**Hand-over: visit to a builder of machine-tending cells**

They sell lathe and mill cells to small and mid-size machine shops, and they need a six-axis robot arm that takes blanks from a drawer, loads the machine and brings finished parts back. They would take 2,000 a year.

What they need:
- Payload 20 kg, gripper and changer included, with its centre up to 150 mm in front of the tool flange.
- Reach of at least 1,600 mm from the base axis to the wrist centre.
- Joint speeds, base to tool: 195, 175, 180, 360, 360 and 550°/s. Repeatability ±0.1 mm.
- Base turn of at least 300°. With gripper lines connected, wrist tilt ±120° and tool turn ±180°.
- The forearm must roll freely inside a 300 mm door gap.
- Four air functions and a signal cable to the gripper, with nothing that snags on door or chuck.
- Mass up to 280 kg, because the deck is light.
- Two shifts in coolant mist and chips: IP54, and IP67 for the wrist. Lubricant is changed with the arm in place.
- 200 V three-phase from their cabinet, 1,000 W mean over a working cycle. ISO 10218-1 applies.

What it must fit:
- A level deck plate 400 mm wide, with four M16 on a 300 mm square. There is free space behind it.
- Their gripper changer: 92 mm body, 50 mm spigot, eight M4 on an 80 mm circle, one 4 mm pin.
- Tools used without the changer: eight M4 on a 64 mm circle.

Money: works cost of at most €11,000 without the controller.

Our side: we build machines, with castings machined in house. No single tool may cost more than €50,000, and our gear shop cuts straight and helical teeth only.

## Design

## What 20 kg asks of each joint

I make the upper arm 790 mm long. The wrist centre lies 835 mm along the forearm and 250 mm above the elbow axis, so √(250² + 835²) = 872 mm from it. With the shoulder 150 mm out, reach is 150 + 790 + 872 = 1,812 mm, and at 1,600 mm the elbow is still bent.

The load's centre lies 250 mm beyond the tilt axis: 100 mm to the flange and 150 mm more. My estimates for upper arm, elbow, forearm and wrist are 30, 33, 18 and 7 kg.

- J2, stretched level: 9.81 × (20×1.91 + 7×1.66 + 18×1.34 + 33×0.94 + 30×0.4) ≈ 1,150 N·m.
- J4 and J5, from the load alone: 20 × 9.81 × 0.25 = 49 N·m.

| Axis | Steady need, N·m | Rated / peak, N·m | Ratio | Motor rpm at full speed |
|---|---|---|---|---|
| J1 | none on a level deck | 980 / 2,450 | 117 | 3,800 |
| J2 | 1,150 | 1,225 / 3,060 | 134 | 3,910 |
| J3 | 430 | 600 / 1,500 | 132 | 3,950 |
| J4 | 49 | 60 / 190 | 75 | 4,500 |
| J5 | 49 | 56 / 180 | 70 | 4,200 |
| J6 | none if centred | 39 / 125 | 52 | 4,790 |

The large motors run to 4,000 rpm and the small ones to 5,000. Stretched out, links and load make about 196 kg·m² about J1; with the motor's own inertia added, 2,450 N·m brings them to 195°/s in about 0.3 s.

## Where the choices lie

| Choice | Taken | Rejected, and why |
|---|---|---|
| J1 to J3 | bought cycloidal reducers | planetary boxes: 3′ of play is 1.8 mm at 2.06 m |
| J4 to J6 | hypoid and bevel sets | three more precision reducers: hard to fit into €11,000 |
| J5 and J6 motors | inside the forearm | behind the elbow: nested shafts would fill the middle, where tool lines must pass |
| Tool lines | through forearm and flange | outside: they snag in the door |
| Outer links | aluminium | iron: 2.6 times the weight at equal walls, with J2 already near its rating |

The two forearm motors weigh 2.6 kg together and cost J3 about 14 N·m.

## Base to elbow

Base and turret are iron. They sit on or near the J1 axis, where weight hardly slows the arm, and iron is cheap and stiff. The upper arm hangs on one side of the turret, so J2 and J3 each run in their reducer's own bearings.

The J2 motor lies on its axis and drives the reducer through a long pinion; J3 uses the same pinion. J1 must keep its centre open for cables, so its motor stands 92 mm aside and drives a hollow gear.

Fourteen M12 hold the J2 carrier. At 65 kN each and a friction of 0.12 they carry 65 × 0.12 × (8×0.067 + 6×0.043) = 6.2 kN·m, twice the peak. J3's nine M10 bear on aluminium, so they get hardened washers: 38 kN on 219 mm² is 173 MPa. Their friction holds 9 × 38 × 0.044 × 0.12 = 1.8 kN·m against 1.5. Losing a sixth of the preload uses that up, so tightening scatter and settling in warm aluminium are still to be reckoned.

The upper arm is a cast box 154 mm wide. J2's peak torque bends its shank at 3,060 N·m / 160 cm³ = 19 MPa, so stiffness matters more than strength.

J1 stops on a screw head 141 mm from its axis: 2,450 / 0.141 = 17.4 kN from the drive, while the stretched arm at full speed brings a further 196 × 3.4² / 2 ≈ 1,130 J. The steel dog that meets it is meant to bend in a crash and be replaced; whether it yields before the screws do has to be worked out.

## A wrist with a free middle

A 50 mm way runs through the J4 pipe, the forearm liner and the tool flange. J4's hypoid ring gear surrounds it. The J5 and J6 motors lie in a bulge on one side. Its edge is √(119² + 36²) = 124 mm from the roll axis, so the forearm sweeps about 250 mm. The wrist's cheek cover stands out a little further and sweeps about 260 mm.

J5 has a spur pair and a 45:1 hypoid set. J6 adds a drive shaft, a second spur pair, a 12:1 hypoid set and a 1.8:1 bevel pair. Our shop cuts the spur gears; the curved teeth are bought as lapped pairs. The wrist pinions run in preloaded taper rollers, to keep play out.

The J6 train passes through J5, so tilting also turns the tool and the controller must compensate.

## Lines past six joints

Harness, air tube and motor leads rise through the J1 tube. They fill (17² + 10² + 2×12² + 2×6²) / 38.6² = 50 % of its throat. The harness then loops past J2 and J3. The wrist motors' two flat cables spiral round the J4 pipe; their slack at full roll is still to be tested.

Four valves sit on the elbow. Eight 4 mm tubes and a signal cable run from them through the pipe and a 36 mm conduit to the changer. The flange grips the conduit; its other end slides and turns in the liner. An adapter joins the flange's 64 mm circle to the changer's 80 mm.

## Pieces and how they are made

The tool limit rules out pressure dies for the large housings. Castings get 1.5° of draft and 3 mm of stock on most machined faces.

| Pieces | Material | Process |
|---|---|---|
| Base; turret | cast iron; ductile iron | sand cast, milled |
| Upper arm, elbow and wrist housings | A356 | sand cast on cores, milled |
| Forearm, wrist body, two covers | A356 | gravity die cast, milled |
| Gear case, shaft bracket, motor plates, wrist nose, chamber cover | 6061-T6 | milled |
| Spur gears, centre gear, input pinions | 16MnCr5 | turned, hobbed, case hardened, bores or seats ground |
| Cable tube, J4 pipe, J4 spacers | C45 | turned |
| Liner, sleeves, changer adapter | 6061-T6 | turned |
| Tool flange, drive shaft | 42CrMo4 | turned, milled details |
| Stop dog | S235 | laser cut, seat machined |
| Brackets, plates, hatch, harness cover | S235, DC01, 5052 | laser cut, some folded |
| Motor cover | ABS | injection moulded |
| Gaskets, harness grips | NBR | die cut |
| Battery board | FR4 | etched, components placed |

Motors, reducers, hypoid and bevel sets, bearings, seals, valves and changer are bought.

## Assembly and service

The J1 reducer goes into the base and the turret onto it. The upper arm arrives with both reducers fitted. Elbow, forearm and wrist are built on a bench and bolted to J3 as one unit. The harness goes in before clamps and covers close; grease and oil come last.

Plugs let new grease through J1 to J3, and the J4 and wrist oil baths have two plugs each. Behind the chamber cover, three screws release the J4 pipe.

## Check against the brief

- **Payload: missed at 150 mm.** I limit steady wrist load to 44 N·m, to keep torque for moving. That allows 17.9 kg at 150 mm, or 20 kg at up to 124 mm, only 22 mm beyond the changer's face. J4 and J5 must be geared 80:1, which rates each at 56 × 80 / 70 = 64 N·m at 4,800 rpm; 49 N·m then takes 77 % of that, where 44 takes 79 % of J5's now. Hypoid sets that bear the higher torque, and lose no more of it than the present ones, are still to be found.
- **Reach:** met, 1,812 mm.
- **Speeds:** met one axis at a time. With J5 at full speed against it, J6 falls to about 370°/s.
- **Ranges:** base met, 340°, of which J1's buffer may take 40°. With lines fitted the controller allows tilt ±140° and tool ±270°; whether the conduit follows the tilt that far is to be tested.
- **Repeatability:** to be tested.
- **Door gap:** met by forearm and wrist housing, about 260 mm; a tilted tool needs more. The conduit's bow, drawn at 104° of tilt, sweeps about 2 × (122 + 18) = 280 mm. Its path at other tilts must be plotted, and a guide added if it passes 300.
- **Gripper lines:** missed by one function. Four valves feed the changer, but its own pneumatic lock takes one, which leaves three for the gripper. A fifth valve, one that stays put when current fails, must work the lock; its two tubes need room in pipe and conduit, and the buyer must be asked whether the changer passes eight gripper lines. The tubes loop openly behind the elbow and the conduit bows out beside the wrist's cheek. Snagging and bending life are to be tested.
- **Mass:** not sure yet. I reckon 253 kg of the 280 with changer and valves, partly on estimates; the pieces must be weighed, and J1's buffer and the fifth valve added.
- **200 V supply:** met by all six motors.
- **Mean power, two-shift life, IP54 and IP67:** to be tested.
- **Lubricant in place:** met for the reducers' grease; how fully the oil baths drain is to be tested. J5's and J6's spur gears are packed with grease and have no port; unless it proves to last the arm's life, each of their three gear rooms needs one.
- **ISO 10218-1:** missed at J1, whose hard stop has no buffer; the rest is to be tested. Every motor has a brake. J1 and J2 have hard stops; J3 to J6 rely on the controller. With no stop of its own to catch the forearm, J3 gets safety-rated limits there. J1 needs a crash-tested buffer that takes the energy of arm and motor rotor as well as the drive's push, and may cost (340 − 300) / 2 = 20° a side.
- **Deck, changer and tool patterns:** met; the base is 356 mm across at the deck.
- **Tool limit, €11,000 and 2,000 a year:** not costed; tool prices, piece costs and machine hours are needed first. Iron near the base, one small motor used three times, a shared input pinion and geared wrist drives serve them.

J2 has only 6 % in hand at full stretch, and that on estimated weights, so long holds there should be avoided for now. If the real links use it up, J2 needs a larger reducer and motor.

The model that follows has neither J1's buffer nor the new wrist gears nor the fifth valve yet. Its release waits for them.

design.py (build123d, millimetres) builds the pieces and their assembly, and ends with product, the parts list, where each made piece names the folder of its shop programs. Part 1 of 6:

FILE: design.py
"""Six-axis machine-tending arm, 20 kg, with hollow forearm and wrist, valve manifold and gripper changer."""

import math
from collections import namedtuple
from functools import cache

from build123d import *


# ---------------------------------------------------------------- axes
SHOULDER_OUT, SHOULDER_UP, ARM_LENGTH, ELBOW_RISE, FOREARM_LENGTH, FLANGE_OUT = 150, 525, 790, 250, 835, 100
TURN, LEAN, FOLD, ROLL, TILT, SPIN = 190, 49.5, 122, 90, 104, -33
BASE_FRONT = 270

BASE = Location()
TURRET = Rot(0, 0, TURN)  # x forward, y left, z up
ARM = TURRET * Pos(SHOULDER_OUT, 0, SHOULDER_UP) * Rot(0, LEAN, 0)  # z along the upper arm
ELBOW = ARM * Pos(0, 0, ARM_LENGTH) * Rot(0, FOLD - LEAN, 0)  # x along the forearm
FORE = ELBOW * Pos(0, 0, ELBOW_RISE) * Rot(ROLL, 0, 0)  # the cheek lies toward -y
WRIST = FORE * Pos(FOREARM_LENGTH, 0, 0) * Rot(0, TILT, 0)  # x toward the tool
TOOL = WRIST * Rot(SPIN, 0, 0) * Rot(0, 90, 0)  # z toward the tool

DRAFT = math.tan(math.radians(1.5))
STOCK = 3  # machining stock on castings
LEAD = 0.5  # lead-in chamfer of seats and shaft ends
TIGHT, BONDED = 0.02, 0.03  # the interference of a bearing's ring or a pin; the play of a hub that is keyed and bonded
SLIDING = 0.02  # the play of a bearing's ring or cone that slides on, and of a diamond pin's head
PIN_ZONE, WIDE_PIN_ZONE = 0.03, 0.06  # the position tolerance of pin holes and of the pilots that locate with them; the wider one on turret and elbow
NIP, SHORT = 0.04, 0.5  # how far a stack of outer rings stands proud of its seat; how far a journal ends short of its stack, so that the nut clamps
PIPE_THREADS = {9.728: "Rc1/8", 20.955: "G1/2"}  # ISO 7 and ISO 228
PLUG_THREAD, GLASS_THREAD = PIPE_THREADS
FINE = 1.5  # pitch of glands and bulkhead fittings
PITCH = {3: 0.5, 4: 0.7, 5: 0.8, 6: 1, 8: 1.25, 10: 1.5, 12: 1.75, 16: 2, 20: 2.5, PLUG_THREAD: 0.907, GLASS_THREAD: 1.814}
CLEARANCE = {3: 3.4, 4: 4.5, 5: 5.5, 6: 6.6, 8: 9, 10: 11, 12: 13.5, 16: 18}
HEAD = {3: (5.5, 2.5), 4: (7, 3), 5: (8.5, 4), 6: (10, 5), 8: (13, 6), 10: (16, 8), 12: (18, 10), 16: (24, 14)}  # ISO 4762: head, key
COUNTERBORE = {3: 6.5, 4: 8, 5: 10, 6: 11, 8: 15, 10: 18, 12: 20}
LOCK_WASHER = {4: (8, 0.5), 6: (11, 0.7)}  # captive under the head of a screw that clamps sheet: outside, thickness
KEY = {8: (2, 1), 10: (3, 1.4), 12: (4, 1.8), 24: (8, 3.3)}  # DIN 6885: width, depth in the hub


# ---------------------------------------------------------------- outlines and places
# A face is named by the way that it looks ("+Y") and its level; (u, v) on it are the other two coordinates, in the order x, y, z.
def point(way, level, u, v):
    return Vector(*{"X": (level, u, v), "Y": (u, level, v), "Z": (u, v, level)}[way[1]])


def outward(way):
    return point(way, 1 if way[0] == "+" else -1, 0, 0)


def on(way, level, spots=((0, 0),)):
    """Places on a face, each with its z pointing out of it."""
    return [Location(Plane(point(way, level, u, v), x_dir=point(way, 0, 1, 0), z_dir=outward(way))) for u, v in spots]


def polar(radius, angle, centre=(0, 0)):
    return (centre[0] + radius * math.cos(math.radians(angle)), centre[1] + radius * math.sin(math.radians(angle)))


def bolt_circle(diameter, count, start=0, centre=(0, 0)):
    return [polar(diameter / 2, start + 360 * k / count, centre) for k in range(count)]


def corners(spots, inset=0):
    """An anticlockwise polygon of (u, v, radius), its sides moved in by inset, as (start, middle, end) for each corner's arc."""
    arcs = []
    for k, (u, v, radius) in enumerate(spots):
        before, here, after = (complex(*spots[(k + step) % len(spots)][:2]) for step in (-1, 0, 1))
        come, go = (here - before) / abs(here - before), (after - here) / abs(after - here)
        turn = math.atan2((go / come).imag, (go / come).real)
        inward = 1j * (come + go) / abs(come + go)
        here += inward * inset / math.cos(turn / 2)
        radius = radius and max(radius - math.copysign(1, turn) * inset, 1)
        run = radius * abs(math.tan(turn / 2))
        arcs.append((here - come * run, here + inward * math.copysign(radius, turn) * (1 / math.cos(turn / 2) - 1), here + go * run))
    return arcs


def belt(discs, inset=0):
    """The anticlockwise outline round discs (u, v, radius); a negative radius is a hollow."""
    discs = [(complex(u, v), radius - inset) for u, v, radius in discs]
    normals = []
    for (a, ra), (b, rb) in zip(discs, discs[1:] + discs[:1]):
        lean = math.asin((ra - rb) / abs(b - a))
        normals.append(-1j * (b - a) / abs(b - a) * complex(math.cos(lean), math.sin(lean)))
    arcs = []
    for (centre, radius), come, go in zip(discs, normals[-1:] + normals, normals):
        turn = math.atan2((go / come).imag, (go / come).real)
        turn = turn % math.tau if radius > 0 else -(-turn % math.tau)
        arcs.append(tuple(centre + radius * come * complex(math.cos(turn * f), math.sin(turn * f)) for f in (0, 0.5, 1)))
    return arcs


def oblong(u0, v0, u1, v1, radius):
    return [(u0, v0, radius), (u1, v0, radius), (u1, v1, radius), (u0, v1, radius)]


def octagon(across, radius, centre=(0, 0)):
    return [(*spot, radius) for spot in bolt_circle(across / math.cos(math.pi / 8), 8, 22.5, centre)]


def rim(way, level, outline):
    arcs = [[point(way, level, p.real, p.imag) for p in arc] for arc in outline]
    edges = []
    for arc, following in zip(arcs, arcs[1:] + arcs[:1]):
        if (arc[0] - arc[2]).length > 1e-6:
            edges.append(Edge.make_three_point_arc(*arc))
        edges.append(Edge.make_line(arc[2], following[0]))
    return Wire(edges)


def prism(way, start, end, outline):
    return Solid.extrude(Face(rim(way, start, outline)), point(way, end - start, 0, 0))


def lofted(way, sections, smooth=False):
    return Solid.make_loft([rim(way, level, outline) for level, outline in sections], ruled=not smooth)


def drafted(way, start, end, spots, edge=0, shape=corners):
    """A boss that narrows from start to end by the draft, its far edge rounded off by edge."""
    height, sign = abs(end - start), math.copysign(1, end - start)
    steps = [(0, 0), (height - edge, (height - edge) * DRAFT)] + [(height - edge * f, height * DRAFT + edge * g) for f, g in ((0.3, 0.3), (0, 1)) if edge]
    return lofted(way, [(start + sign * h, shape(spots, inset)) for h, inset in steps])


def rod(way, start, end, diameter, at=(0, 0), tip=None):
    plane = Plane(point(way, start, *at), x_dir=point(way, 0, 1, 0), z_dir=point(way, end - start, 0, 0))
    return Solid.make_cylinder(diameter / 2, abs(end - start), plane) if tip is None else Solid.make_cone(diameter / 2, tip / 2, abs(end - start), plane)


def boss(way, start, end, diameter):
    """A round boss that lies along the parting, so that its end is a flat cone, for draft."""
    length = abs(end - start)
    return Solid.revolve(section([(0, 0), (diameter, 0), (diameter, length), (0, length + diameter / 2 * DRAFT)]), 360, Axis.Z).moved(on(way, start)[0])


def section(profile):
    """The half section of a round piece, from (diameter, z) or (diameter, z, radius), in the XZ plane."""
    return Face(rim("+Y", 0, corners([(p[0] / 2, p[1], p[2] if len(p) > 2 else 0) for p in profile])))


def chamfered(profile, size=LEAD):
    """An anticlockwise turned profile of (diameter, z) with its square outside edges broken."""
    broken = []
    for k, spot in enumerate(profile):
        before, here, after = (complex(profile[(k + step) % len(profile)][0] / 2, profile[(k + step) % len(profile)][1]) for step in (-1, 0, 1))
        come, go = (here - before) / abs(here - before), (after - here) / abs(after - here)
        if spot[0] > 7 and (go / come).imag > 0.99 and min(abs(here - before), abs(after - here)) > 2.4 * size:
            broken += [(round(2 * p.real, 4), round(p.imag, 4)) for p in (here - come * size, here + go * size)]
        else:
            broken.append(spot)
    return broken


# ---------------------------------------------------------------- machined features
Cut = namedtuple("Cut", "kind note way level depth size spots above frame", defaults=(((0, 0),), 0, Location()))


def faced(note, way, level, above=STOCK + 3, frame=Location()):
    """All that stands above the level is milled off."""
    return [Cut("face", note, way, level, 0, None, above=above, frame=frame)]


def pocket(note, way, floor, outline, height):
    return [Cut("pocket", note, way, floor, 0, outline, above=height)]


def recess(note, way, floor, diameter, height, spots=((0, 0),), frame=Location()):
    return [Cut("recess", note, way, floor, 0, diameter, spots, height, frame)]


def seat(note, way, level, diameter, depth, spots=((0, 0),)):
    """An H7 bore with a lead-in."""
    return [Cut("seat", note, way, level, depth, diameter, spots)]


def lead_in(note, way, level, diameter, spots=((0, 0),)):
    """The chamfer of a seat that is bored from the other side."""
    return [Cut("lead", note, way, level, 9, diameter, spots)]


def spigot(note, way, shoulder, diameter, height, at=(0, 0)):
    """All round a boss of that diameter is milled off, down to the shoulder."""
    return [Cut("spigot", note, way, shoulder, 0, diameter, [at], height)]


def drilled(note, way, level, diameter, depth, spots, above=0, frame=Location()):
    return [Cut("drill", note, way, level, depth, diameter, spots, above, frame)]


def reamed(note, way, level, diameter, depth, spots):
    return [Cut("ream", note, way, level, depth, diameter, spots)]


def tapped(note, way, level, thread, depth, spots, above=0, frame=Location()):
    return [Cut("tap", note, way, level, depth, thread, spots, above, frame)]


def counterbored(note, way, level, thread, grip, height, spots):
    """Holes for cap screws whose heads bear at the level."""
    return drilled(note, way, level, CLEARANCE[thread], grip, spots, height) + recess(note + " heads", way, level, COUNTERBORE[thread], height, spots)


def scalloped(note, way, level, thread, grip, height, spots, angles):
    """Holes for cap screws on a steep wall; each head's seat is milled in from outside, and opens toward its angle."""
    radius = COUNTERBORE[thread] / 2 + 0.5
    seats = [belt([(*spot, radius), (*polar(3 * radius, angle, spot), radius)]) for spot, angle in zip(spots, angles)]
    return [cut for outline in seats for cut in pocket(note + " seat", way, level, outline, height)] + drilled(note, way, level, CLEARANCE[thread], grip, spots)


def tap_drill(thread, depth):
    """Diameter and depth of the hole under a thread."""
    core = thread - PITCH[thread]
    return round(core + 0.001, 1) if core < 13 else round(2 * core) / 2, depth + 3 * PITCH[thread]


def removed(cut):
    """The room that one feature takes."""
    top = cut.level + cut.above * (1 if cut.way[0] == "+" else -1)
    if cut.kind in ("face", "pocket"):
        return [prism(cut.way, cut.level, top, cut.size or corners(oblong(-1200, -1200, 1200, 1200, 0))).moved(cut.frame)]
    if cut.kind == "spigot":
        return [rod(cut.way, cut.level, top, 400).cut(rod(cut.way, cut.level, top, cut.size, cut.spots[0]))]
    if cut.kind == "tap":
        core, deep = tap_drill(cut.size, cut.depth)
        profile = [(0, -deep), (core, -deep), (core, -cut.depth), (cut.size, -cut.depth), (cut.size, cut.above), (0, cut.above)]
    elif cut.kind == "lead":
        profile = [(0, -LEAD), (cut.size, -LEAD), (cut.size + 2 * LEAD, 0), (0, 0)]
    elif cut.kind == "seat":
        profile = [(0, -cut.depth), (cut.size, -cut.depth), (cut.size, -LEAD), (cut.size + 2 * LEAD, 0), (0, 0)]
    else:
        profile = [(0, -cut.depth), (cut.size, -cut.depth), (cut.size, cut.above), (0, cut.above)]
    tool = Solid.revolve(section(profile), 360, Axis.Z)
    return [tool.moved(cut.frame * place) for place in on(cut.way, cut.level, cut.spots)]


def machine(cuts):
    """Takes the features off the piece that is being built: faces and pockets, then bores, then holes."""
    for cut in cuts:
        if cut.kind in ("face", "spigot"):
            add(removed(cut), mode=Mode.SUBTRACT)
    for kinds in (("pocket",), ("recess", "seat"), ("drill", "ream", "tap", "lead")):
        if rooms := [room for cut in cuts if cut.kind in kinds for room in removed(cut)]:
            add(rooms, mode=Mode.SUBTRACT)


# ---------------------------------------------------------------- drives: sizes
Motor = namedtuple("Motor", "frame length flange pilot spigot circle screw shaft shaft_length cap cap_height")
LARGE_MOTOR = Motor(130, 243, 14, 110, 5, 145, 8, 24, 30, 90, 32)
ELBOW_MOTOR = LARGE_MOTOR._replace(length=182)
SMALL_MOTOR = Motor(60, 92, 7, 50, 2.5, 70, 4, 8, 21, 46, 18)

Reducer = namedtuple("Reducer", "outside carrier pilot case_circle case_screw carrier_spots carrier_screw spigot bore module sun planet pins crank grease dowels")
REDUCER_HEIGHT, REDUCER_WALL, PLANET_WIDTH, CASE_SCREWS, CASE_GRIP = 64, 30, 10, 12, 45
CRANK_ANGLES = (0, 120, 240)
CARRIER_SUNK, CARRIER_DOWEL, CARRIER_DOWEL_LENGTH, GREASE_WAY = 18, 10, 24, 5
J1_REDUCER = Reducer(248, 204, 196, 228, 10, tuple(polar(90, a) for a in (25, 50, 173, 194, 215, 236, 270)), 12, 152, 78, 1.5, 48, 36, 52, 20, polar(60, 30), ())
J2_REDUCER = Reducer(222, 178, 180, 202, 10, (*bolt_circle(134, 8, 22.5), *(polar(43, a + b) for a in CRANK_ANGLES for b in (42, 78))), 12, 60, 40, 1.25, 17, 57, 40, 24, (36, -76), ((-76, 0),))
J3_REDUCER = Reducer(170, 136, 140, 154, 8, tuple(polar(44, a + b) for a in CRANK_ANGLES for b in (30, 60, 90)), 10, 60, 40, 1.25, 17, 43, 52, 18, (-22, -53), ((58, 0),))
J1_MODULE, J1_PINION_TEETH, J1_WHEEL_TEETH = 2, 23, 69
MOTOR_TEETH, WRIST_TEETH, J4_TEETH = 18, 28, 54  # module 1
J4_HYPOID, J5_HYPOID, J6_HYPOID, J6_BEVEL = 25, 45, 12, 1.8
BACKLASH = 0.08
J4_HEAD, J5_HEAD, J6_HEAD, HEAD_LENGTH, MESH_GAP = 21, 20, 13, 16, 0.1  # the hypoid pinions' pitch diameters; their teeth stand 1.5 above them

Taper = namedtuple("Taper", "bore outside width cone cup spacer")  # a matched pair of taper roller bearings, back to back; spacer lies between the cups
PINION_PAIR, BEVEL_PAIR = Taper(15, 35, 11.75, 11, 10, 20), Taper(20, 42, 15, 15, 12, 3)  # ISO 355: 30202 and 32004 X
LOCK_NUT = (15, 25, 5)  # DIN 981 KM 2, M15 x 1


def case_spots(reducer, centre=(0, 0)):
    return bolt_circle(reducer.case_circle, CASE_SCREWS, 15, centre)


def motor_spots(motor, centre=(0, 0), turn=0):
    return bolt_circle(motor.circle, 4, 45 + turn, centre)


def shifted(spots, centre):
    return [(u + centre[0], v + centre[1]) for u, v in spots]


def carrier_pilot(note, level, reducer, centre=(0, 0)):
    """Bored from the motor's side, in one holding with the motor's pilot; level is the motor's face."""
    floor = level - LARGE_MOTOR.spigot - 0.5
    return seat(note, "+Y", floor, reducer.spigot, floor - level + REDUCER_WALL + 0.5, [centre]) + lead_in(note, "-Y", level - REDUCER_WALL, reducer.spigot, [centre])


def carrier_holes(note, level, reducer, way_depth, centre=(0, 0)):
    """The dowel that clocks a carrier, and the way by which grease enters it; level is the carrier's face."""
    return (reamed(note + " dowel", "-Y", level, CARRIER_DOWEL, CARRIER_DOWEL_LENGTH / 2, shifted(reducer.dowels, centre))
            + drilled(note + " grease way", "-Y", level, GREASE_WAY, way_depth, shifted([reducer.grease], centre)))


def motor_face(note, way, level, motor, centre, turn=0, thread=None):
    """Pilot bore and tapped holes for a motor's flange."""
    return seat(note + " pilot", way, level, motor.pilot, motor.spigot + 0.5, [centre]) + tapped(note + " screws", way, level, motor.screw, thread or 2 * motor.screw, motor_spots(motor, centre, turn))


# ---------------------------------------------------------------- base
FOOT, FOOT_HEIGHT, FOOT_HOLES = 343, 20, [(x, y) for x in (-150, 150) for y in (-150, 150)]
BASE_LOW, BASE_HIGH, BASE_HEIGHT, BASE_WALL, BASE_SEAT = 357, 307, 230, 14, 236
BASE_ROOF, PLANET_FLOOR = 200, 218
BOX_HALF, BOX_BACK, BOX_HEIGHT = 110, 205, 175  # connector box
PLATE_SPOTS = [(x, z) for x in (-97, 0, 97) for z in (14, 158)]
STOP_RADIUS, STOP_PAD, STOP_PAD_HALF, STOP_BOSS = 141, BASE_HEIGHT + 2, 66, 24.5
STOP_AT = polar(STOP_RADIUS, BASE_FRONT)
TUBE_OUTSIDE, TUBE_BORE, TUBE_PILOT = 45, 39, 48
TUBE_SEAL, GUARD_FLANGE, GUARD_RIM, GUARD_LENGTH = (44, 60, 7), 54, 3, 8.5  # DIN 3760 lip seal, and the cable guard at each end of the tube
LOWER_GUARD = PLANET_FLOOR - TUBE_SEAL[2] - 5
BASE_GREASE_AT, BASE_GREASE_FACE = (0, PLANET_FLOOR + 1), 154  # J1 is filled from below, and vents by the turret
J1_FACE = BASE_SEAT + REDUCER_HEIGHT

BASE_CUTS = [
    *faced("foot", "-Z", 0),
    *faced("reducer seat", "+Z", BASE_SEAT),
    *seat("reducer pilot", "+Z", BASE_SEAT, J1_REDUCER.pilot, BASE_SEAT - PLANET_FLOOR),
    *seat("seal seat", "+Z", PLANET_FLOOR, *TUBE_SEAL[1:]),
    *recess("cable guard room", "+Z", LOWER_GUARD, GUARD_FLANGE + 1, 5),
    *seat("cable guard seat", "+Z", LOWER_GUARD, TUBE_PILOT, LOWER_GUARD - BASE_ROOF + 2),
    *tapped("reducer screws", "+Z", BASE_SEAT, 10, 18, case_spots(J1_REDUCER)),
    *recess("stop screw seat", "+Z", STOP_PAD, STOP_BOSS + 1, STOCK, [STOP_AT]),
    *tapped("stop screw", "+Z", STOP_PAD, 16, 22, [STOP_AT]),
    *drilled("anchor bolts", "-Z", 0, CLEARANCE[16], FOOT_HEIGHT + 1, FOOT_HOLES),
    *faced("connector face", "+Y", BOX_BACK, 8),
    *tapped("connector plate screws", "+Y", BOX_BACK, 6, 12, PLATE_SPOTS),
    *tapped("grease inlet", "+Y", BASE_GREASE_FACE, PLUG_THREAD, 10, [BASE_GREASE_AT], 2),
    *drilled("grease way", "+Y", BASE_GREASE_FACE, 6, BASE_GREASE_FACE - J1_REDUCER.pilot / 2 + 4, [BASE_GREASE_AT]),
]


@cache
def base_outside():
    with BuildPart() as base:
        revolve(section([(0, -STOCK), (BASE_LOW, -STOCK), (BASE_HIGH, BASE_HEIGHT, 5), (256, BASE_HEIGHT), (254, BASE_SEAT + STOCK), (J1_REDUCER.pilot - 6, BASE_SEAT + STOCK),
                         (J1_REDUCER.pilot - 10, PLANET_FLOOR + STOCK, 3), (0, PLANET_FLOOR + STOCK)]), Axis.Z)
        waist = BASE_LOW - (BASE_LOW - BASE_HIGH) * (FOOT_HEIGHT + STOCK) / (BASE_HEIGHT + STOCK)
        skirt = [(0, 0), (waist + 40, 0), (waist + 40, FOOT_HEIGHT), (waist + 0.4, FOOT_HEIGHT, 14), (waist - 12, FOOT_HEIGHT + 40), (0, FOOT_HEIGHT + 40)]
        add(Solid.revolve(section(skirt), 360, Axis.Z) & drafted("+Z", 0, 70, oblong(3 - FOOT / 2, 3 - FOOT / 2, FOOT / 2 - 3, FOOT / 2 - 3, 18)))  # blends into the foot's corners
        add(drafted("+Z", -STOCK, 250, oblong(-250, -FOOT / 2 - 1, 250, 250, 0)), mode=Mode.INTERSECT)  # flat at the front
        add(drafted("+Z", -STOCK, FOOT_HEIGHT, oblong(-FOOT / 2, -FOOT / 2, FOOT / 2, FOOT / 2, 18), 3))
        add(drafted("+Z", -STOCK, BOX_HEIGHT, oblong(-BOX_HALF - 3, 60, BOX_HALF + 3, BOX_BACK + 5.5, 8), 3))
        ledge = Solid.revolve(section([(250, BASE_HEIGHT - 2), (296, BASE_HEIGHT - 2), (294, STOP_PAD), (250, STOP_PAD)]), 360, Axis.Z)
        add(ledge & drafted("+Z", BASE_HEIGHT - 2, STOP_PAD + 1, oblong(-STOP_PAD_HALF, -BASE_HIGH, STOP_PAD_HALF, 0, 0)))  # pad under the stop screw
        add(rod("+Z", BASE_HEIGHT - 8, STOP_PAD + 2, STOP_BOSS + 0.7, STOP_AT, STOP_BOSS))  # carries the whole head, and is spot-faced level with the pad
    return base.part


@cache
def base_cores():
    low, high = BASE_LOW - 2 * BASE_WALL - 6, BASE_HIGH - 2 * BASE_WALL - 4
    with BuildPart() as core:
        revolve(section([(0, -45), (low - 8, -45), (low, -STOCK), (high, BASE_ROOF, 20), (0, BASE_ROOF)]), Axis.Z)
        add(prism("+Y", 100, BOX_BACK + 40, corners(oblong(-BOX_HALF + 24, 26, BOX_HALF - 24, BOX_HEIGHT - 29, 10))))
    return [core.part]


def make_base():
    with BuildPart() as base:
        add(base_outside())
        add(base_cores(), mode=Mode.SUBTRACT)
        machine(BASE_CUTS)
    return base.part


# ---------------------------------------------------------------- turret
SHOULDER = (SHOULDER_OUT, SHOULDER_UP)
TURRET_PARTING, BARREL_END, BARREL_RADIUS, DISC_TOP = -60, -82, 121, 343
J2_MOTOR_FACE = -15
J2_FACE = J2_MOTOR_FACE - REDUCER_WALL
J1_MOTOR_FACE, J1_MOTOR_ANGLE, J1_MOTOR_TURN = 337, 110, 95
J1_MOTOR_AT = polar(J1_MODULE * (J1_PINION_TEETH + J1_WHEEL_TEETH) / 2, J1_MOTOR_ANGLE)
TUBE_FACE, TUBE_TOP, TUBE_FLANGE = 333, 327, 72
TUBE_SPOTS = [polar(31.5, J1_MOTOR_ANGLE + a) for a in (90, 180, 270)]
GEAR_ROOF = 324
DISC_PLAN = [(186, TURRET_PARTING, 0), (182, 0, 30), (158, 84, 14), (116, 94, 10), (78, 148, 10), (10, 156, 20), (-30, 166, 10), (-104, 140, 14), (-154, 52, 30), (-158, TURRET_PARTING, 0),
             (-128, -108, 40), (-56, -150, 60), (48, -146, 60), (104, -104, 20), (116, BARREL_END - 2, 6), (184, BARREL_END - 2, 6)]
HOOD_POCKET = [(96, 350, 10), (146, 350, 8), (223, 462, 20), (223, 576, 12), (202, 598, 12), (98, 598, 12), (77, 576, 12), (77, 366, 10)]
EDGE_BOSSES = [(60, 152), (-64, 160)]  # x, and the y of their faces
FAR_BOSSES, FAR_BOSS_FACE = (-50, 50), -152  # with the near ones they take two lifting brackets
EDGE_HOLE_HEIGHT, GREASE_PORT, GREASE_FACE = 319, (-22, 319), 161
GREASE_OUTLET, J2_GREASE_FACE = polar(56, 185), J2_MOTOR_FACE + 9
J2_GREASE_AT = shifted([J2_REDUCER.grease], SHOULDER)[0]
TAIL_RIB, TAIL_TOP, TAIL_END, TAIL_HOLE = (-154, -122), 364, 62, (-137, 46)
MARK_HOLES, MARK_TOP, BARREL_HOLE = [(SHOULDER_OUT - 7, -64)], SHOULDER_UP + 129, (SHOULDER_OUT, SHOULDER_UP + 99)
DOG_SPOTS, DOG_PIN_AT, DOG_FACE = [(2 - STOP_RADIUS, y) for y in (-21, 21)], (2 - STOP_RADIUS, 0), TAIL_TOP - 4
BUFFER_AT, BUFFER, J2_REAR_STOP, STOP_RIB = (-22, 196), 52, -102, (-75, -46)  # the buffer's place on the upper arm; the lean at which it meets the rib
CLAMP_AT, CLAMP_TURN, CLAMP_SPAN, CLAMP_HALF = (-85, -97), -45, 42, 17
CLAMP_SPOTS, FIXTURE_SPOTS = bolt_circle(CLAMP_SPAN, 2, CLAMP_TURN, CLAMP_AT), [(30, -132), (-30, -134), (-110, -48), (-112, 30)]
POST_AT, POST_HEIGHT = (54, 28), 22  # the J1 and J2 motors' leads are tied to it

TURRET_CUTS = [
    *faced("reducer face", "-Z", J1_FACE, 12),
    *seat("gear room", "-Z", J1_FACE, J1_REDUCER.spigot, GEAR_ROOF - J1_FACE),
    *seat("tube pilot", "-Z", GEAR_ROOF, TUBE_FLANGE, TUBE_TOP - GEAR_ROOF),
    *seat("cable guard seat", "-Z", TUBE_TOP, TUBE_PILOT, TUBE_FACE - TUBE_TOP + 0.5),
    *drilled("tube screws", "-Z", TUBE_TOP, CLEARANCE[4], TUBE_FACE - TUBE_TOP + 1, TUBE_SPOTS),
    *drilled("J1 carrier screws", "-Z", J1_FACE, CLEARANCE[12], 45, J1_REDUCER.carrier_spots),
    *drilled("fixture holes", "-Z", J1_FACE, CLEARANCE[6], 45, FIXTURE_SPOTS),
    *drilled("stop dog screws", "-Z", J1_FACE, CLEARANCE[12], TAIL_TOP - J1_FACE + 1, DOG_SPOTS),
    *reamed("stop dog dowel", "-Z", J1_FACE, CARRIER_DOWEL, CARRIER_DOWEL_LENGTH / 2, [DOG_PIN_AT]),
    *pocket("J1 motor seat", "+Z", J1_MOTOR_FACE, corners([(*spot, 14) for spot in bolt_circle(134 * math.sqrt(2), 4, J1_MOTOR_TURN + 45, J1_MOTOR_AT)]), 8),
    *pocket("harness clamp seat", "+Z", J1_MOTOR_FACE, corners([(*polar(36, CLAMP_TURN + a, CLAMP_AT), 5.5) for a in (30, 150, 210, 330)]), 8),
    *recess("tube screw seat", "+Z", TUBE_FACE, TUBE_FLANGE, 12),
    *recess("screw spot faces", "+Z", J1_MOTOR_FACE, 24, 8, [*J1_REDUCER.carrier_spots, GREASE_OUTLET, POST_AT]),
    *recess("stop dog spot faces", "+Z", DOG_FACE, 20, 7, DOG_SPOTS),
    *motor_face("J1 motor", "+Z", J1_MOTOR_FACE, LARGE_MOTOR, J1_MOTOR_AT, J1_MOTOR_TURN),
    *recess("pinion room", "+Z", J1_FACE + 5, 54, 27, [J1_MOTOR_AT]),
    *lead_in("cable guard seat", "+Z", TUBE_FACE, TUBE_PILOT),
    *tapped("grease outlet", "+Z", J1_MOTOR_FACE, PLUG_THREAD, 15, [GREASE_OUTLET]),
    *tapped("eyebolt hole", "+Z", TAIL_TOP, 12, 18, [TAIL_HOLE], 1),
    *tapped("zero mark hole", "+Z", MARK_TOP, 6, 8, MARK_HOLES),
    *tapped("harness clamp and tie post screws", "+Z", J1_MOTOR_FACE, 6, 15.5, [*CLAMP_SPOTS, POST_AT]),
    *recess("J2 reducer room", "-Y", J2_FACE, J2_REDUCER.outside + 4, 40, [SHOULDER]),
    *carrier_holes("J2 carrier", J2_FACE, J2_REDUCER, REDUCER_WALL, SHOULDER),
    *tapped("transport holes", "-Y", FAR_BOSS_FACE, 12, 16, [(x, EDGE_HOLE_HEIGHT) for x in FAR_BOSSES]),
    *pocket("J2 motor seat", "+Y", J2_MOTOR_FACE, corners([(u + SHOULDER_OUT, v + SHOULDER_UP, r) for u, v, r in oblong(-67, -67, 67, 67, 26)]), 6),
    *motor_face("J2 motor", "+Y", J2_MOTOR_FACE, LARGE_MOTOR, SHOULDER),
    *carrier_pilot("J2 carrier pilot", J2_MOTOR_FACE, J2_REDUCER, SHOULDER),
    *counterbored("J2 carrier screws", "+Y", J2_MOTOR_FACE - CARRIER_SUNK, J2_REDUCER.carrier_screw, REDUCER_WALL - CARRIER_SUNK + 1, CARRIER_SUNK + 10, shifted(J2_REDUCER.carrier_spots, SHOULDER)),
    *tapped("J2 grease inlet", "+Y", J2_GREASE_FACE, PLUG_THREAD, 10, [J2_GREASE_AT]),
    *tapped("zero mark hole", "+Y", -26, 6, 10, [BARREL_HOLE]),
    *[cut for x, y in EDGE_BOSSES for cut in tapped("transport hole", "+Y", y, 12, 16, [(x, EDGE_HOLE_HEIGHT)])],
    *recess("grease plug seat", "+Y", GREASE_FACE, 18, 8, [GREASE_PORT]),
    *tapped("grease inlet", "+Y", GREASE_FACE, PLUG_THREAD, 10, [GREASE_PORT]),
    *drilled("grease way", "+Y", GREASE_FACE, 6, 55, [GREASE_PORT]),
]


def on_stop_face(radius):
    """A point of the face that the buffer meets, by its distance from J2 along that face."""
    angle = math.degrees(math.atan2(*BUFFER_AT[::-1])) - J2_REAR_STOP
    return polar(BUFFER / 2, angle + 90, polar(radius, angle, SHOULDER))


@cache
def turret_outside():
    x, z = SHOULDER
    with BuildPart() as turret:
        add(prism("+Z", J1_FACE - 12, DISC_TOP, corners(DISC_PLAN[9:] + DISC_PLAN[:9])))
        slope = 230 * DRAFT * 0.72
        add(prism("+X", -200, 200, corners([(TURRET_PARTING, J1_FACE - 5.5, 0), (170, J1_FACE - 5.5 + slope, 0), (170, DISC_TOP - slope, 0), (TURRET_PARTING, DISC_TOP, 0),
                                             (-290, DISC_TOP - slope, 0), (-290, J1_FACE - 5.5 + slope, 0)])), mode=Mode.INTERSECT)
        wall = [(170, 318, 16), (x, z, BARREL_RADIUS), (50, 318, 16)]
        add(lofted("+Y", [(BARREL_END, belt(wall, 3)), (BARREL_END + 3, belt(wall, 0.5)), (TURRET_PARTING, belt(wall)), (-44, belt(wall, 0.5)), (-34, belt(wall, 4)), (-26, belt(wall, 13))]))
        hood = [(62, 310, 4), (182, 310, 4), (236, 458, 30), (236, 580, 26), (204, 613, 26), (96, 613, 26), (62, 580, 26)]
        add(lofted("+Y", [(-50, corners(hood, -3)), (4, corners(hood)), (8, corners(hood, 1.5)), (10, corners(hood, 4))]))
        gusset = [(6, [(112, 308, 2), (180, 308, 2), (233, 459, 4), (212, 462, 4), (112, 345, 2)]), (86, [(115, 311, 2), (155, 311, 2), (160, 338, 4), (150, 341, 4), (115, 338, 2)])]
        add(lofted("+Y", [(y, corners(spots)) for y, spots in gusset]))
        add(lofted("+Y", [(J2_MOTOR_FACE + STOCK, corners(HOOD_POCKET, 0.6)), (90, corners(HOOD_POCKET, -2))]), mode=Mode.SUBTRACT)
        for lug in (oblong(x - 22, z + 100, x + 8, z + 129, 4), oblong(x + 24, z + 90, x + 52, z + 121, 4), oblong(170, 304, 198, 362, 4)):  # zero marks and stop block
            add([drafted("+Y", TURRET_PARTING, end, lug, 2) for end in (BARREL_END + 1, -46)])
        for bx, by in EDGE_BOSSES:
            add(drafted("+Y", by - 40, by, oblong(bx - 15, 302, bx + 15, 336, 4), 2))
        add([drafted("+Y", FAR_BOSS_FACE + 40, FAR_BOSS_FACE, oblong(bx - 15, 302, bx + 15, 336, 4), 2) for bx in FAR_BOSSES])
        stop = [(-10, 330, 4), (50, 330, 4), (44, z + 19, 4), (5, z + 19, 8), (*on_stop_face(160), 5), (*on_stop_face(206), 3)]
        add([drafted("+Y", TURRET_PARTING, end, stop, 2) for end in STOP_RIB])  # J2's rear stop
        add([drafted("+Y", TURRET_PARTING, end, oblong(TAIL_RIB[0], 320, TAIL_RIB[1], TAIL_TOP + 2.7, 4), 2) for end in (TURRET_PARTING - 4, TAIL_END)])
        add(rod("+Y", J2_MOTOR_FACE, J2_GREASE_FACE, 17, J2_GREASE_AT, 16))
    return turret.part


@cache
def turret_cores():
    with BuildPart() as core:
        add(rod("-Y", J2_FACE - STOCK, BARREL_END - 30, J2_REDUCER.outside - 4, SHOULDER))
        add(prism("-Y", -40, BARREL_END - 30, corners([(52, 348, 8), (166, 348, 8), (188, 404, 6), (150, 398, 0), (100, 408, 0), (48, 436, 6)])))
    return core.solids()


def make_turret():
    with BuildPart() as turret:
        add(turret_outside())
        add(list(turret_cores()), mode=Mode.SUBTRACT)
        machine(TURRET_CUTS)
    return turret.part


# ---------------------------------------------------------------- upper arm
ARM_INNER, ARM_PARTING, ARM_OUTER, ARM_HALF, ARM_WALL = -100, -125, -200, 77, 10
ARM_HUB, ARM_HEAD, ARM_WAIST = 128, 96, (255, 670)
CORE_HOLE, CORE_HOLES = 38, (269, 437, 605)
SPARE_AT, BUFFER_FACE = (34, BUFFER_AT[1]), -88
HUB_RIM, HUB_RIM_FACE = 246, ARM_INNER + 4
J3_MOTOR_FACE = -52
J3_FACE = J3_MOTOR_FACE - REDUCER_WALL
ARM_SEATS = [(J2_REDUCER, (0, 0), J2_FACE - REDUCER_HEIGHT), (J3_REDUCER, (0, ARM_LENGTH), J3_FACE - REDUCER_HEIGHT)]
PLANET_ROOM, PILOT_DEPTH = 24, 8
HARNESS_COVER_ENDS = (200, 640)
HARNESS_SPOTS = [(x, z) for x in (-41, 41) for z in (HARNESS_COVER_ENDS[0] + 35, HARNESS_COVER_ENDS[1] - 35)]
DISH_FLOORS, GREASE_SPOTS = (-152, -186), [(0, 0), (0, 45)]

ARM_CUTS = [
    *faced("datum and cover face", "-Y", ARM_OUTER),
    *pocket("gate pad", "-Y", ARM_PARTING + 12, corners(oblong(-36, -ARM_HUB - 26, 36, 0.3 - ARM_HUB, 9.5)), 60),
    *[cut for reducer, at, level in ARM_SEATS for cut in (
        *recess("reducer seat", "+Y", level, reducer.outside + 4, HUB_RIM_FACE - level + 1, [at]),
        *seat("reducer pilot", "+Y", level, reducer.pilot, PILOT_DEPTH, [at]),
        *tapped("reducer screws", "+Y", level, reducer.case_screw, 18, case_spots(reducer, at)))],
    *tapped("stop buffer", "+Y", BUFFER_FACE, 12, 22, [BUFFER_AT]),
    *tapped("second buffer place", "+Y", BUFFER_FACE, 20, 18, [SPARE_AT]),
    *tapped("harness cover screws", "-Y", ARM_OUTER, 6, 13, HARNESS_SPOTS),
    *[cut for (reducer, at, level), floor in zip(ARM_SEATS, DISH_FLOORS) for cut in tapped("grease inlet and outlet", "-Y", floor, PLUG_THREAD, level - PLANET_ROOM - floor + 3, shifted(GREASE_SPOTS, at))],
]


def arm_outline(hub, beam):
    """The arm's plan, moved in by hub at its ends and by beam along its shank."""
    blend = 150
    side = [(ARM_HALF + blend, z) for z in ARM_WAIST]
    right, left = [(x, z, -blend - beam) for x, z in side], [(-x, z, -blend - beam) for x, z in side[::-1]]
    return belt([(0, 0, ARM_HUB - hub), *right, (0, ARM_LENGTH, ARM_HEAD - hub), *left])


@cache
def arm_outside():
    levels = [(ARM_INNER, 4, 14), (ARM_INNER - 2, 1.6, 7), (ARM_INNER - 6, 0.7, 2.6), (ARM_INNER - 13, 0.4, 0.5), (ARM_PARTING, 0, 0), (-168, 1.2, 1.2), (-176, 4, 4), (ARM_OUTER + 2, 22, 21), (ARM_OUTER, 27, 26), (ARM_OUTER - 2, 29, 28)]
    with BuildPart() as arm:
        add(lofted("+Y", [(y, arm_outline(hub, beam)) for y, hub, beam in levels]))
        add(drafted("+Y", ARM_INNER - 1, BUFFER_FACE, [(*SPARE_AT, 18), (*BUFFER_AT, 29)], 2, belt))
        add(rod("+Y", ARM_INNER - 1, HUB_RIM_FACE, HUB_RIM + 2, tip=HUB_RIM - 2))
        for (reducer, at, level), floor in zip(ARM_SEATS, DISH_FLOORS):  # dishes on the outer side
            add(rod("-Y", floor, ARM_OUTER - STOCK, reducer.outside - 48, at, reducer.outside - 37), mode=Mode.SUBTRACT)
        add(lofted("+Y", [(ARM_PARTING + dy, corners(oblong(-24, -ARM_HUB - 2, 24, -ARM_HUB + 8, 1), abs(dy) * DRAFT)) for dy in (-22, 0, 10)]))  # gate pad
    return arm.part


@cache
def arm_cores():
    half = ARM_HALF - ARM_WALL - 1
    inner, outer = ARM_INNER - ARM_WALL, ARM_OUTER + ARM_WALL
    shank = [(-half, -170, 8), (-half + 22, outer, 8), (half - 22, outer, 8), (half, -170, 8), (half, inner, 14), (-half, inner, 14)]
    with BuildPart() as core:
        add(prism("+Z", 126, 696, corners(shank)))
        add(prism("+Y", ARM_INNER - 22, ARM_INNER, corners(oblong(-52, 110, 56, 222, 10))), mode=Mode.SUBTRACT)  # pad behind the buffer
        add([rod("+Y", ARM_OUTER + 20, ARM_OUTER, 20, at, 26) for at in HARNESS_SPOTS], mode=Mode.SUBTRACT)
        add([rod("+Y", ARM_OUTER - 30, ARM_INNER + 30, CORE_HOLE, (0, z)) for z in CORE_HOLES])
    cores = [core.part]
    for reducer, at, level in ARM_SEATS:
        with BuildPart() as room:
            add(rod("+Y", level + STOCK, ARM_INNER + 25, reducer.outside - 4, at, reducer.outside - 1))
            add(rod("+Y", level - PLANET_ROOM, level + STOCK, reducer.pilot - 5, at, reducer.pilot - 4))
        cores.append(room.part)
    return cores


def make_upper_arm():
    with BuildPart() as arm:
        add(arm_outside())
        add(arm_cores(), mode=Mode.SUBTRACT)
        machine(ARM_CUTS)
    return arm.part


# ---------------------------------------------------------------- elbow housing
J4_AXIS = (0, ELBOW_RISE)
HOUSING_BACK, HOUSING_FRONT, HOUSING_HALF, HOUSING_TOP = 85, 229, 90, 356
CHAMBER_END, J4_BEARING_AT, J4_BEARING = 120, 180, (56, 150, 24)
PORT_ANGLE, J4_PILOT, J4_PILOT_HEIGHT = 180, 64, 4  # the cable port takes the place of a ninth screw; the inner ring has a pilot on each side
J4_OUTER_SPOTS, J4_INNER_SPOTS = bolt_circle(135, 8, 22.5), bolt_circle(84, 9, PORT_ANGLE)[1:]
J4_SEAL, CHAMBER_SEAL, WEAR_SLEEVE = (100, 120, 10), (140, 160, 12), (99.5, 100, 20)  # DIN 3760 lip seals
J4_OIL_PLUG, OIL_PLUG_FACE = (150, ELBOW_RISE), 2 - HOUSING_HALF
J4_VENT_AT, J3_GREASE_AT, BAY_EDGE = (155, 20), (J3_REDUCER.grease[0], J3_FACE + 11), -69
J4_PINION_AT = (152, 22)
J4_MOTOR_AT = polar((MOTOR_TEETH + J4_TEETH) / 2, -110, J4_PINION_AT)
BLOCK_FACE, BLOCK_ROOF, BLOCK_FRONT, BLOCK_FAR, J4_BEARINGS_TOP = 76, 99, 205, -47.8, 160
J4_RETAINER_SPOTS = bolt_circle(47, 3, 70, J4_PINION_AT)
J4_PLATE_SPOTS = [(x, y) for x in (98, 193) for y in (-32, 44)]
J4_PLATE_DOWELS = bolt_circle(SMALL_MOTOR.frame, 2, 0, J4_MOTOR_AT)  # the edge of the motor's flange keeps them in
CHAMBER_SPOTS = bolt_circle(184, 8, 22.5, J4_AXIS)[:4] + [(y, ELBOW_RISE + z) for y in (-66, 66) for z in (-66,)] + [(y, ELBOW_RISE - 92) for y in (-25, 25)]
BRACKET_SPOTS, SIGHT_GLASS_AT, COVER_SCREW_AT = [(145, 234), (145, 283)], (175, 288), (192, 117)
WEB_FRONT, WEB_FACE, WEB_ROOT = 122, -59, BLOCK_FACE + 2  # behind the motor cover a web with a round root carries the J3 plate on under the J4 housing
FAR_COVER_SPOTS = [(WEB_FRONT + 20, 85), (182, 85)]
INLET_AT, INLET_SPOTS, EARTH_SCREW_AT, SPARE_EARTH_AT, DUCT_AT = (107, 200), [(97, 176), (119, 224)], (91, 116), (97, 106), (111, 120)
CABLE_SLEEVE, CABLE_HOLE = 18, 25  # the sleeve round the wrist motors' two cables; duct and inlet pass their plugs one at a time
DUCT_BACK = 52  # room for the sleeve's bend
ELBOW_CLAMP_AT, ELBOW_CLAMP_FACE = (-56, 126), BLOCK_FRONT - 3.5  # here the harness crosses the upper arm's plane, where the arm never comes
WASHER_M6, WASHER_M10 = (6.4, 18, 1.6), (10.5, 20, 2)  # ISO 7093; ISO 7089, hardened
MOTOR_BAY = [(-94, -70, 3), (72, -70, 6), (72, -20, 60), (WEB_FRONT, 56, 30), (WEB_FRONT, 133, 6), (-42, 133, 20), (-96, 76, 16)]
MOTOR_ROOM = [(-79, -110, 3), (WEB_FRONT + 10, -110, 3), (WEB_FRONT + 10, BLOCK_FACE - 2, 3), (83, BLOCK_FACE - 2, 10), (48, 113, 16), (-34, 113, 16), (-81, 66, 16)]

ELBOW_CUTS = [
    *pocket("J3 reducer face", "-Y", J3_FACE, corners([(-125, -90, 10), (100, -90, 10), (100, 66, 10), (74, 92, 10), (74, 155, 10), (-125, 155, 10)]), 5),
    *carrier_holes("J3 carrier", J3_FACE, J3_REDUCER, 14),
    *pocket("motor cover face", "-Y", BLOCK_FAR, corners(oblong(WEB_FRONT + 5, 60, 222, BLOCK_ROOF - 1.5, 5.5)), 5),
    *tapped("motor cover screws", "-Y", BLOCK_FAR, 6, 9, FAR_COVER_SPOTS),
    *recess("oil plug seat", "-Y", OIL_PLUG_FACE, 18, 4, [J4_OIL_PLUG]),
    *tapped("oil plug", "-Y", OIL_PLUG_FACE, PLUG_THREAD, 14, [J4_OIL_PLUG]),
    *faced("side", "+Y", HOUSING_HALF),
    *pocket("J3 motor seat", "+Y", J3_MOTOR_FACE, corners(oblong(-67, -85, 67, 67, 26)), 5),
    *motor_face("J3 motor", "+Y", J3_MOTOR_FACE, ELBOW_MOTOR, (0, 0)),
    *carrier_pilot("J3 carrier pilot", J3_MOTOR_FACE, J3_REDUCER),
    *drilled("J3 carrier screws", "+Y", J3_MOTOR_FACE - CARRIER_SUNK, CLEARANCE[10], REDUCER_WALL - CARRIER_SUNK + 1, J3_REDUCER.carrier_spots),
    *recess("J3 carrier washers", "+Y", J3_MOTOR_FACE - CARRIER_SUNK, WASHER_M10[1] + 1, CARRIER_SUNK - 5, J3_REDUCER.carrier_spots),
    *tapped("bracket screws", "+Y", HOUSING_HALF, 6, 9, BRACKET_SPOTS),
    *tapped("motor cover screw", "+Y", HOUSING_HALF, 6, 9, [COVER_SCREW_AT]),
    *drilled("cable duct", "+Y", HOUSING_HALF, CABLE_HOLE, 14, [DUCT_AT]),
    *tapped("inlet plate screws", "+Y", HOUSING_HALF, 4, 7, INLET_SPOTS),
    *drilled("cable inlet", "+Y", HOUSING_HALF, CABLE_HOLE, 40, [INLET_AT]),
    *tapped("sight glass", "+Y", HOUSING_HALF, GLASS_THREAD, 34, [SIGHT_GLASS_AT]),
    *tapped("earth screws", "+Y", HOUSING_HALF, 5, 10, [EARTH_SCREW_AT, SPARE_EARTH_AT]),
    *pocket("chamber face", "-X", HOUSING_BACK, corners(oblong(-105, 148, 105, 372, 12)), 7),
    *recess("chamber floor", "-X", CHAMBER_END, 166, 6, [J4_AXIS]),
    *seat("oil seal seat", "-X", CHAMBER_END, CHAMBER_SEAL[1], CHAMBER_SEAL[2], [J4_AXIS]),
    *seat("main bearing seat", "-X", J4_BEARING_AT, J4_BEARING[1], J4_BEARING[2], [J4_AXIS]),
    *tapped("main bearing screws", "-X", J4_BEARING_AT + J4_BEARING[2], 6, 13, shifted(J4_OUTER_SPOTS, J4_AXIS)),
    *tapped("chamber cover screws", "-X", HOUSING_BACK, 4, 9, CHAMBER_SPOTS),
    *faced("front", "+X", HOUSING_FRONT),
    *recess("spigot way", "+X", J4_BEARING_AT + J4_BEARING[2] - 1, J4_SEAL[1] - 4, 26, [J4_AXIS]),

    *seat("seal seat", "+X", HOUSING_FRONT, J4_SEAL[1], J4_SEAL[2] + 2, [J4_AXIS]),
    *pocket("harness clamp seat", "+X", ELBOW_CLAMP_FACE, corners(oblong(-HOUSING_HALF - 10, BLOCK_FACE, ELBOW_CLAMP_AT[0] + 18, ELBOW_CLAMP_AT[1] + 32, 9.5)), 5),
    *tapped("harness clamp screws", "+X", ELBOW_CLAMP_FACE, 6, 14.5, bolt_circle(CLAMP_SPAN, 2, 90, ELBOW_CLAMP_AT)),
    *pocket("motor plate face", "-Z", BLOCK_FACE, corners(oblong(78, BLOCK_FAR - 8, 222, 106, 9.5)), 7),
    *pocket("spur gear room", "-Z", BLOCK_ROOF, belt([(*J4_PINION_AT, 32), (*J4_MOTOR_AT, 14)]), BLOCK_ROOF - BLOCK_FACE),
    *seat("pinion bearings", "-Z", BLOCK_ROOF, 35 - TIGHT, J4_BEARINGS_TOP - BLOCK_ROOF, [J4_PINION_AT]),
    *drilled("pinion way", "-Z", J4_BEARINGS_TOP, 25, 26, [J4_PINION_AT]),
    *tapped("retainer screws", "-Z", BLOCK_ROOF, 4, 9, J4_RETAINER_SPOTS),
    *tapped("motor plate screws", "-Z", BLOCK_FACE, 5, 12, J4_PLATE_SPOTS),
    *reamed("motor plate dowels", "-Z", BLOCK_FACE, 4, 7, J4_PLATE_DOWELS),
]
ELBOW_PORTS = [
    *tapped("J3 grease inlet", "-Z", BAY_EDGE, PLUG_THREAD, 11, [J3_GREASE_AT]),
    *drilled("J3 grease way", "-Z", BAY_EDGE, 4, J3_REDUCER.grease[1] - BAY_EDGE, [J3_GREASE_AT]),
    *tapped("oil vent", "+Z", HOUSING_TOP, PLUG_THREAD, 12, [J4_VENT_AT]),
    *drilled("oil way", "+Z", HOUSING_TOP, 8, 35, [J4_VENT_AT]),
]


@cache
def elbow_outside():
    def side_view(front, top, chin, inset):
        return corners([(HOUSING_BACK - 5, BLOCK_ROOF, 2), (BLOCK_FRONT, BLOCK_ROOF, 2), (BLOCK_FRONT, chin - 8, 3), (front, chin, 4), (front, top - 20, 4), (192, top, 4), (HOUSING_BACK - 5, top, 2)], inset)

    raw = HOUSING_FRONT + STOCK + 1
    half = [(0, side_view(raw, HOUSING_TOP, 166, 0)), (45, side_view(raw, HOUSING_TOP, 174, 1.1)), (73, side_view(raw, 328, 206, 1.8)), (HOUSING_HALF + 2, side_view(BLOCK_FRONT + 8, 309, 222, 2.4))]
    with BuildPart() as elbow:
        add(lofted("+Y", [(-y + 2 * (y > 80), outline) for y, outline in half[:0:-1]] + half))
        for sign in (1, -1):  # the front corners are bevelled
            add(prism("+Z", 60, 370, corners([(186, sign * 92, 0), (240, sign * 70, 0), (240, sign * 110, 0), (186, sign * 110, 0)][::sign])), mode=Mode.SUBTRACT)
        add(rod("+Y", HOUSING_HALF - 10, HOUSING_HALF + 2, WASHER_M6[1] + 1, COVER_SCREW_AT, WASHER_M6[1]))  # a boss on the bevel carries the motor cover's tab
        block = oblong(HOUSING_BACK - 4, BLOCK_FACE - 5, BLOCK_FRONT - 1, BLOCK_ROOF + 10, 3)
        add([drafted("+Y", 0, end, block) for end in (BLOCK_FAR - STOCK, HOUSING_HALF - 4)])
        add(drafted("+Y", 0, J3_FACE - STOCK, MOTOR_BAY))
        add(lofted("+Y", [(HOUSING_HALF - 26, corners(oblong(131, 146, 162, 190, 6), 2)), (HOUSING_HALF - 9, corners(oblong(131, 146, 162, 209, 6), 1)), (HOUSING_HALF + 3, corners(oblong(131, 146, 162, 211, 6)))]), mode=Mode.SUBTRACT)
        add(drafted("+Y", -HOUSING_HALF - 1, -6, oblong(104, 112, 190, 160, 10), 4), mode=Mode.SUBTRACT)
    return elbow.part


@cache
def elbow_cores():
    bearing_end = J4_BEARING_AT + J4_BEARING[2]
    with BuildPart() as gear_room:
        revolve(section([(0, 45), (168, 45), (168, CHAMBER_END - 4), (154, CHAMBER_END - STOCK), (154, J4_BEARING_AT), (144, J4_BEARING_AT), (144, bearing_end - STOCK), (108, bearing_end - STOCK), (108, 265), (0, 265)]), Axis.Z)
    with BuildPart() as pinion_room:
        add(gear_room.part.moved(on("+X", 0, [J4_AXIS])[0]))
        add(rod("+Z", 40, 200, 23, J4_PINION_AT))
        add(prism("+Z", 40, BLOCK_ROOF - STOCK, belt([(*J4_PINION_AT, 29), (*J4_MOTOR_AT, 11)])))
    with BuildPart() as bay:
        add(prism("+X", 56, WEB_FRONT + 8, corners([(WEB_FACE, -108, 0), (-39, -108, 0), (-39, WEB_ROOT - 6, 0), (-50, WEB_ROOT, 10), (WEB_FACE, WEB_ROOT, 6)])))  # the web's face and root
        add(prism("+Z", -108, WEB_ROOT + 2, corners([(56, -39, 0), (56, -40, 0), (76, WEB_FACE, 12), (WEB_FRONT + 8, WEB_FACE, 0), (WEB_FRONT + 8, -39, 0)])), mode=Mode.INTERSECT)
        add(lofted("+Y", [(J3_MOTOR_FACE + STOCK, corners(MOTOR_ROOM, 1.5)), (0, corners(MOTOR_ROOM)), (30, corners(MOTOR_ROOM, 1))]))
        add(pinion_room.part, mode=Mode.SUBTRACT)
    duct = prism("+Z", 40, 138, corners([(98, DUCT_BACK, 6), (124, DUCT_BACK, 6), (131, 59, 6), (182, 59, 6), (182, 79, 6), (98, 79, 6)]))
    return [pinion_room.part, bay.part, duct]


def make_elbow_housing():
    with BuildPart() as elbow:
        add(elbow_outside())
        add(elbow_cores(), mode=Mode.SUBTRACT)
        machine(ELBOW_CUTS + ELBOW_PORTS)
    return elbow.part


# ---------------------------------------------------------------- forearm
FOREARM_ROOT, FOREARM_END, FOREARM_HALF, CROWN, SEAM, FOREARM_WALL = 232, 650, 68, -120, -82, 6
# x, cheek side, other side, half height, the cheek side's flat and slope, the other side's flat and slope, corner radius
FOREARM_ROWS = [(232, -63, 63, 63, 27, 35, 27, 35, 30), (270, -64, 62, 64, 28, 35, 28, 34, 28), (300, -72, 61, 65, 29, 36, 30, 32, 24), (335, -90, 60, 66, 31, 37, 32, 29, 20),
                (370, -108, 58, 67, 33, 37, 34, 27, 16), (405, -118, 57, 68, 35, 37, 36, 25, 14), (440, -120, 55, 68, 36, 36, 37, 24, 12), (490, -120, 53, 68, 36, 36, 38, 23, 12),
                (545, -120, 51, 68, 36, 36, 39, 22, 12), (600, -120, 49, 68, 36, 36, 40, 21, 12), (656, -120, 47, 68, 36, 36, 40, 20, 12)]
NOSE_SLOPE = [(603, 50), (650, -15)]
COVER_ENDS = (336, 600)
COVER_WINDOW = [(358, -28, 8), (386, -50, 8), (420, -52, 20), (586, -52, 8), (586, 52, 8), (420, 52, 20), (386, 50, 8), (358, 28, 8)]
COVER_SPOTS = [(x, sign * z) for sign in (-1, 1) for x, z in ((352, 38), (394, 58), (455, 59), (521, 59), (588, 59))]
COVER_SCALLOPS = [sign * angle for sign in (-1, 1) for angle in (120, 100, 90, 90, 90)]
HATCH, HATCH_FACE = (499, -58, 593, 5), -FOREARM_HALF + 2
HATCH_SPOTS = [(x, y) for x in (HATCH[0] + 7, HATCH[2] - 7) for y in (HATCH[1] + 7, HATCH[3] - 7)]
PASSAGE = 50  # the clear way for tool lines
CABLE_WAYS = [(-35.5, z) for z in (7.2, -7.2)]  # the wrist motors' two flat cables, 7 x 14, side by side through J4
CABLE_PORT = belt([(-34, 10.5, 5.5), (-35.5, 0, 6), (-34, -10.5, 5.5), (0, 0, -29.5)])  # curved round the pipe, inside the sleeve's sealing land; their plugs pass it one at a time
PIPE, PIPE_SEAT, PIPE_END, LINER_END = 55, 55.05, 238, 620  # pipe and liner keep the tool lines' way apart from the motors' room
CONDUIT, CONDUIT_START, BUSH_LENGTH = 36, 300, 10  # it slides in the liner as J5 tilts
COVER_GAP, END_GAP = 0.8, 1.6  # the cover's two gaskets, squeezed by a fifth
CROWN_SCREW_AT = (590, -18)
WRIST_SPOTS = [(y, sign * z) for sign in (-1, 1) for y, z in ((-56, 60), (-26, 58))]
WRIST_DOWELS = [(-41, sign * 60) for sign in (-1, 1)]
GEAR_CASE = [(-112, -29, 10), (-90, -51, 8), (-37, -51, 5), (-37, 51, 5), (-92, 51, 8), (-112, 35, 10)]
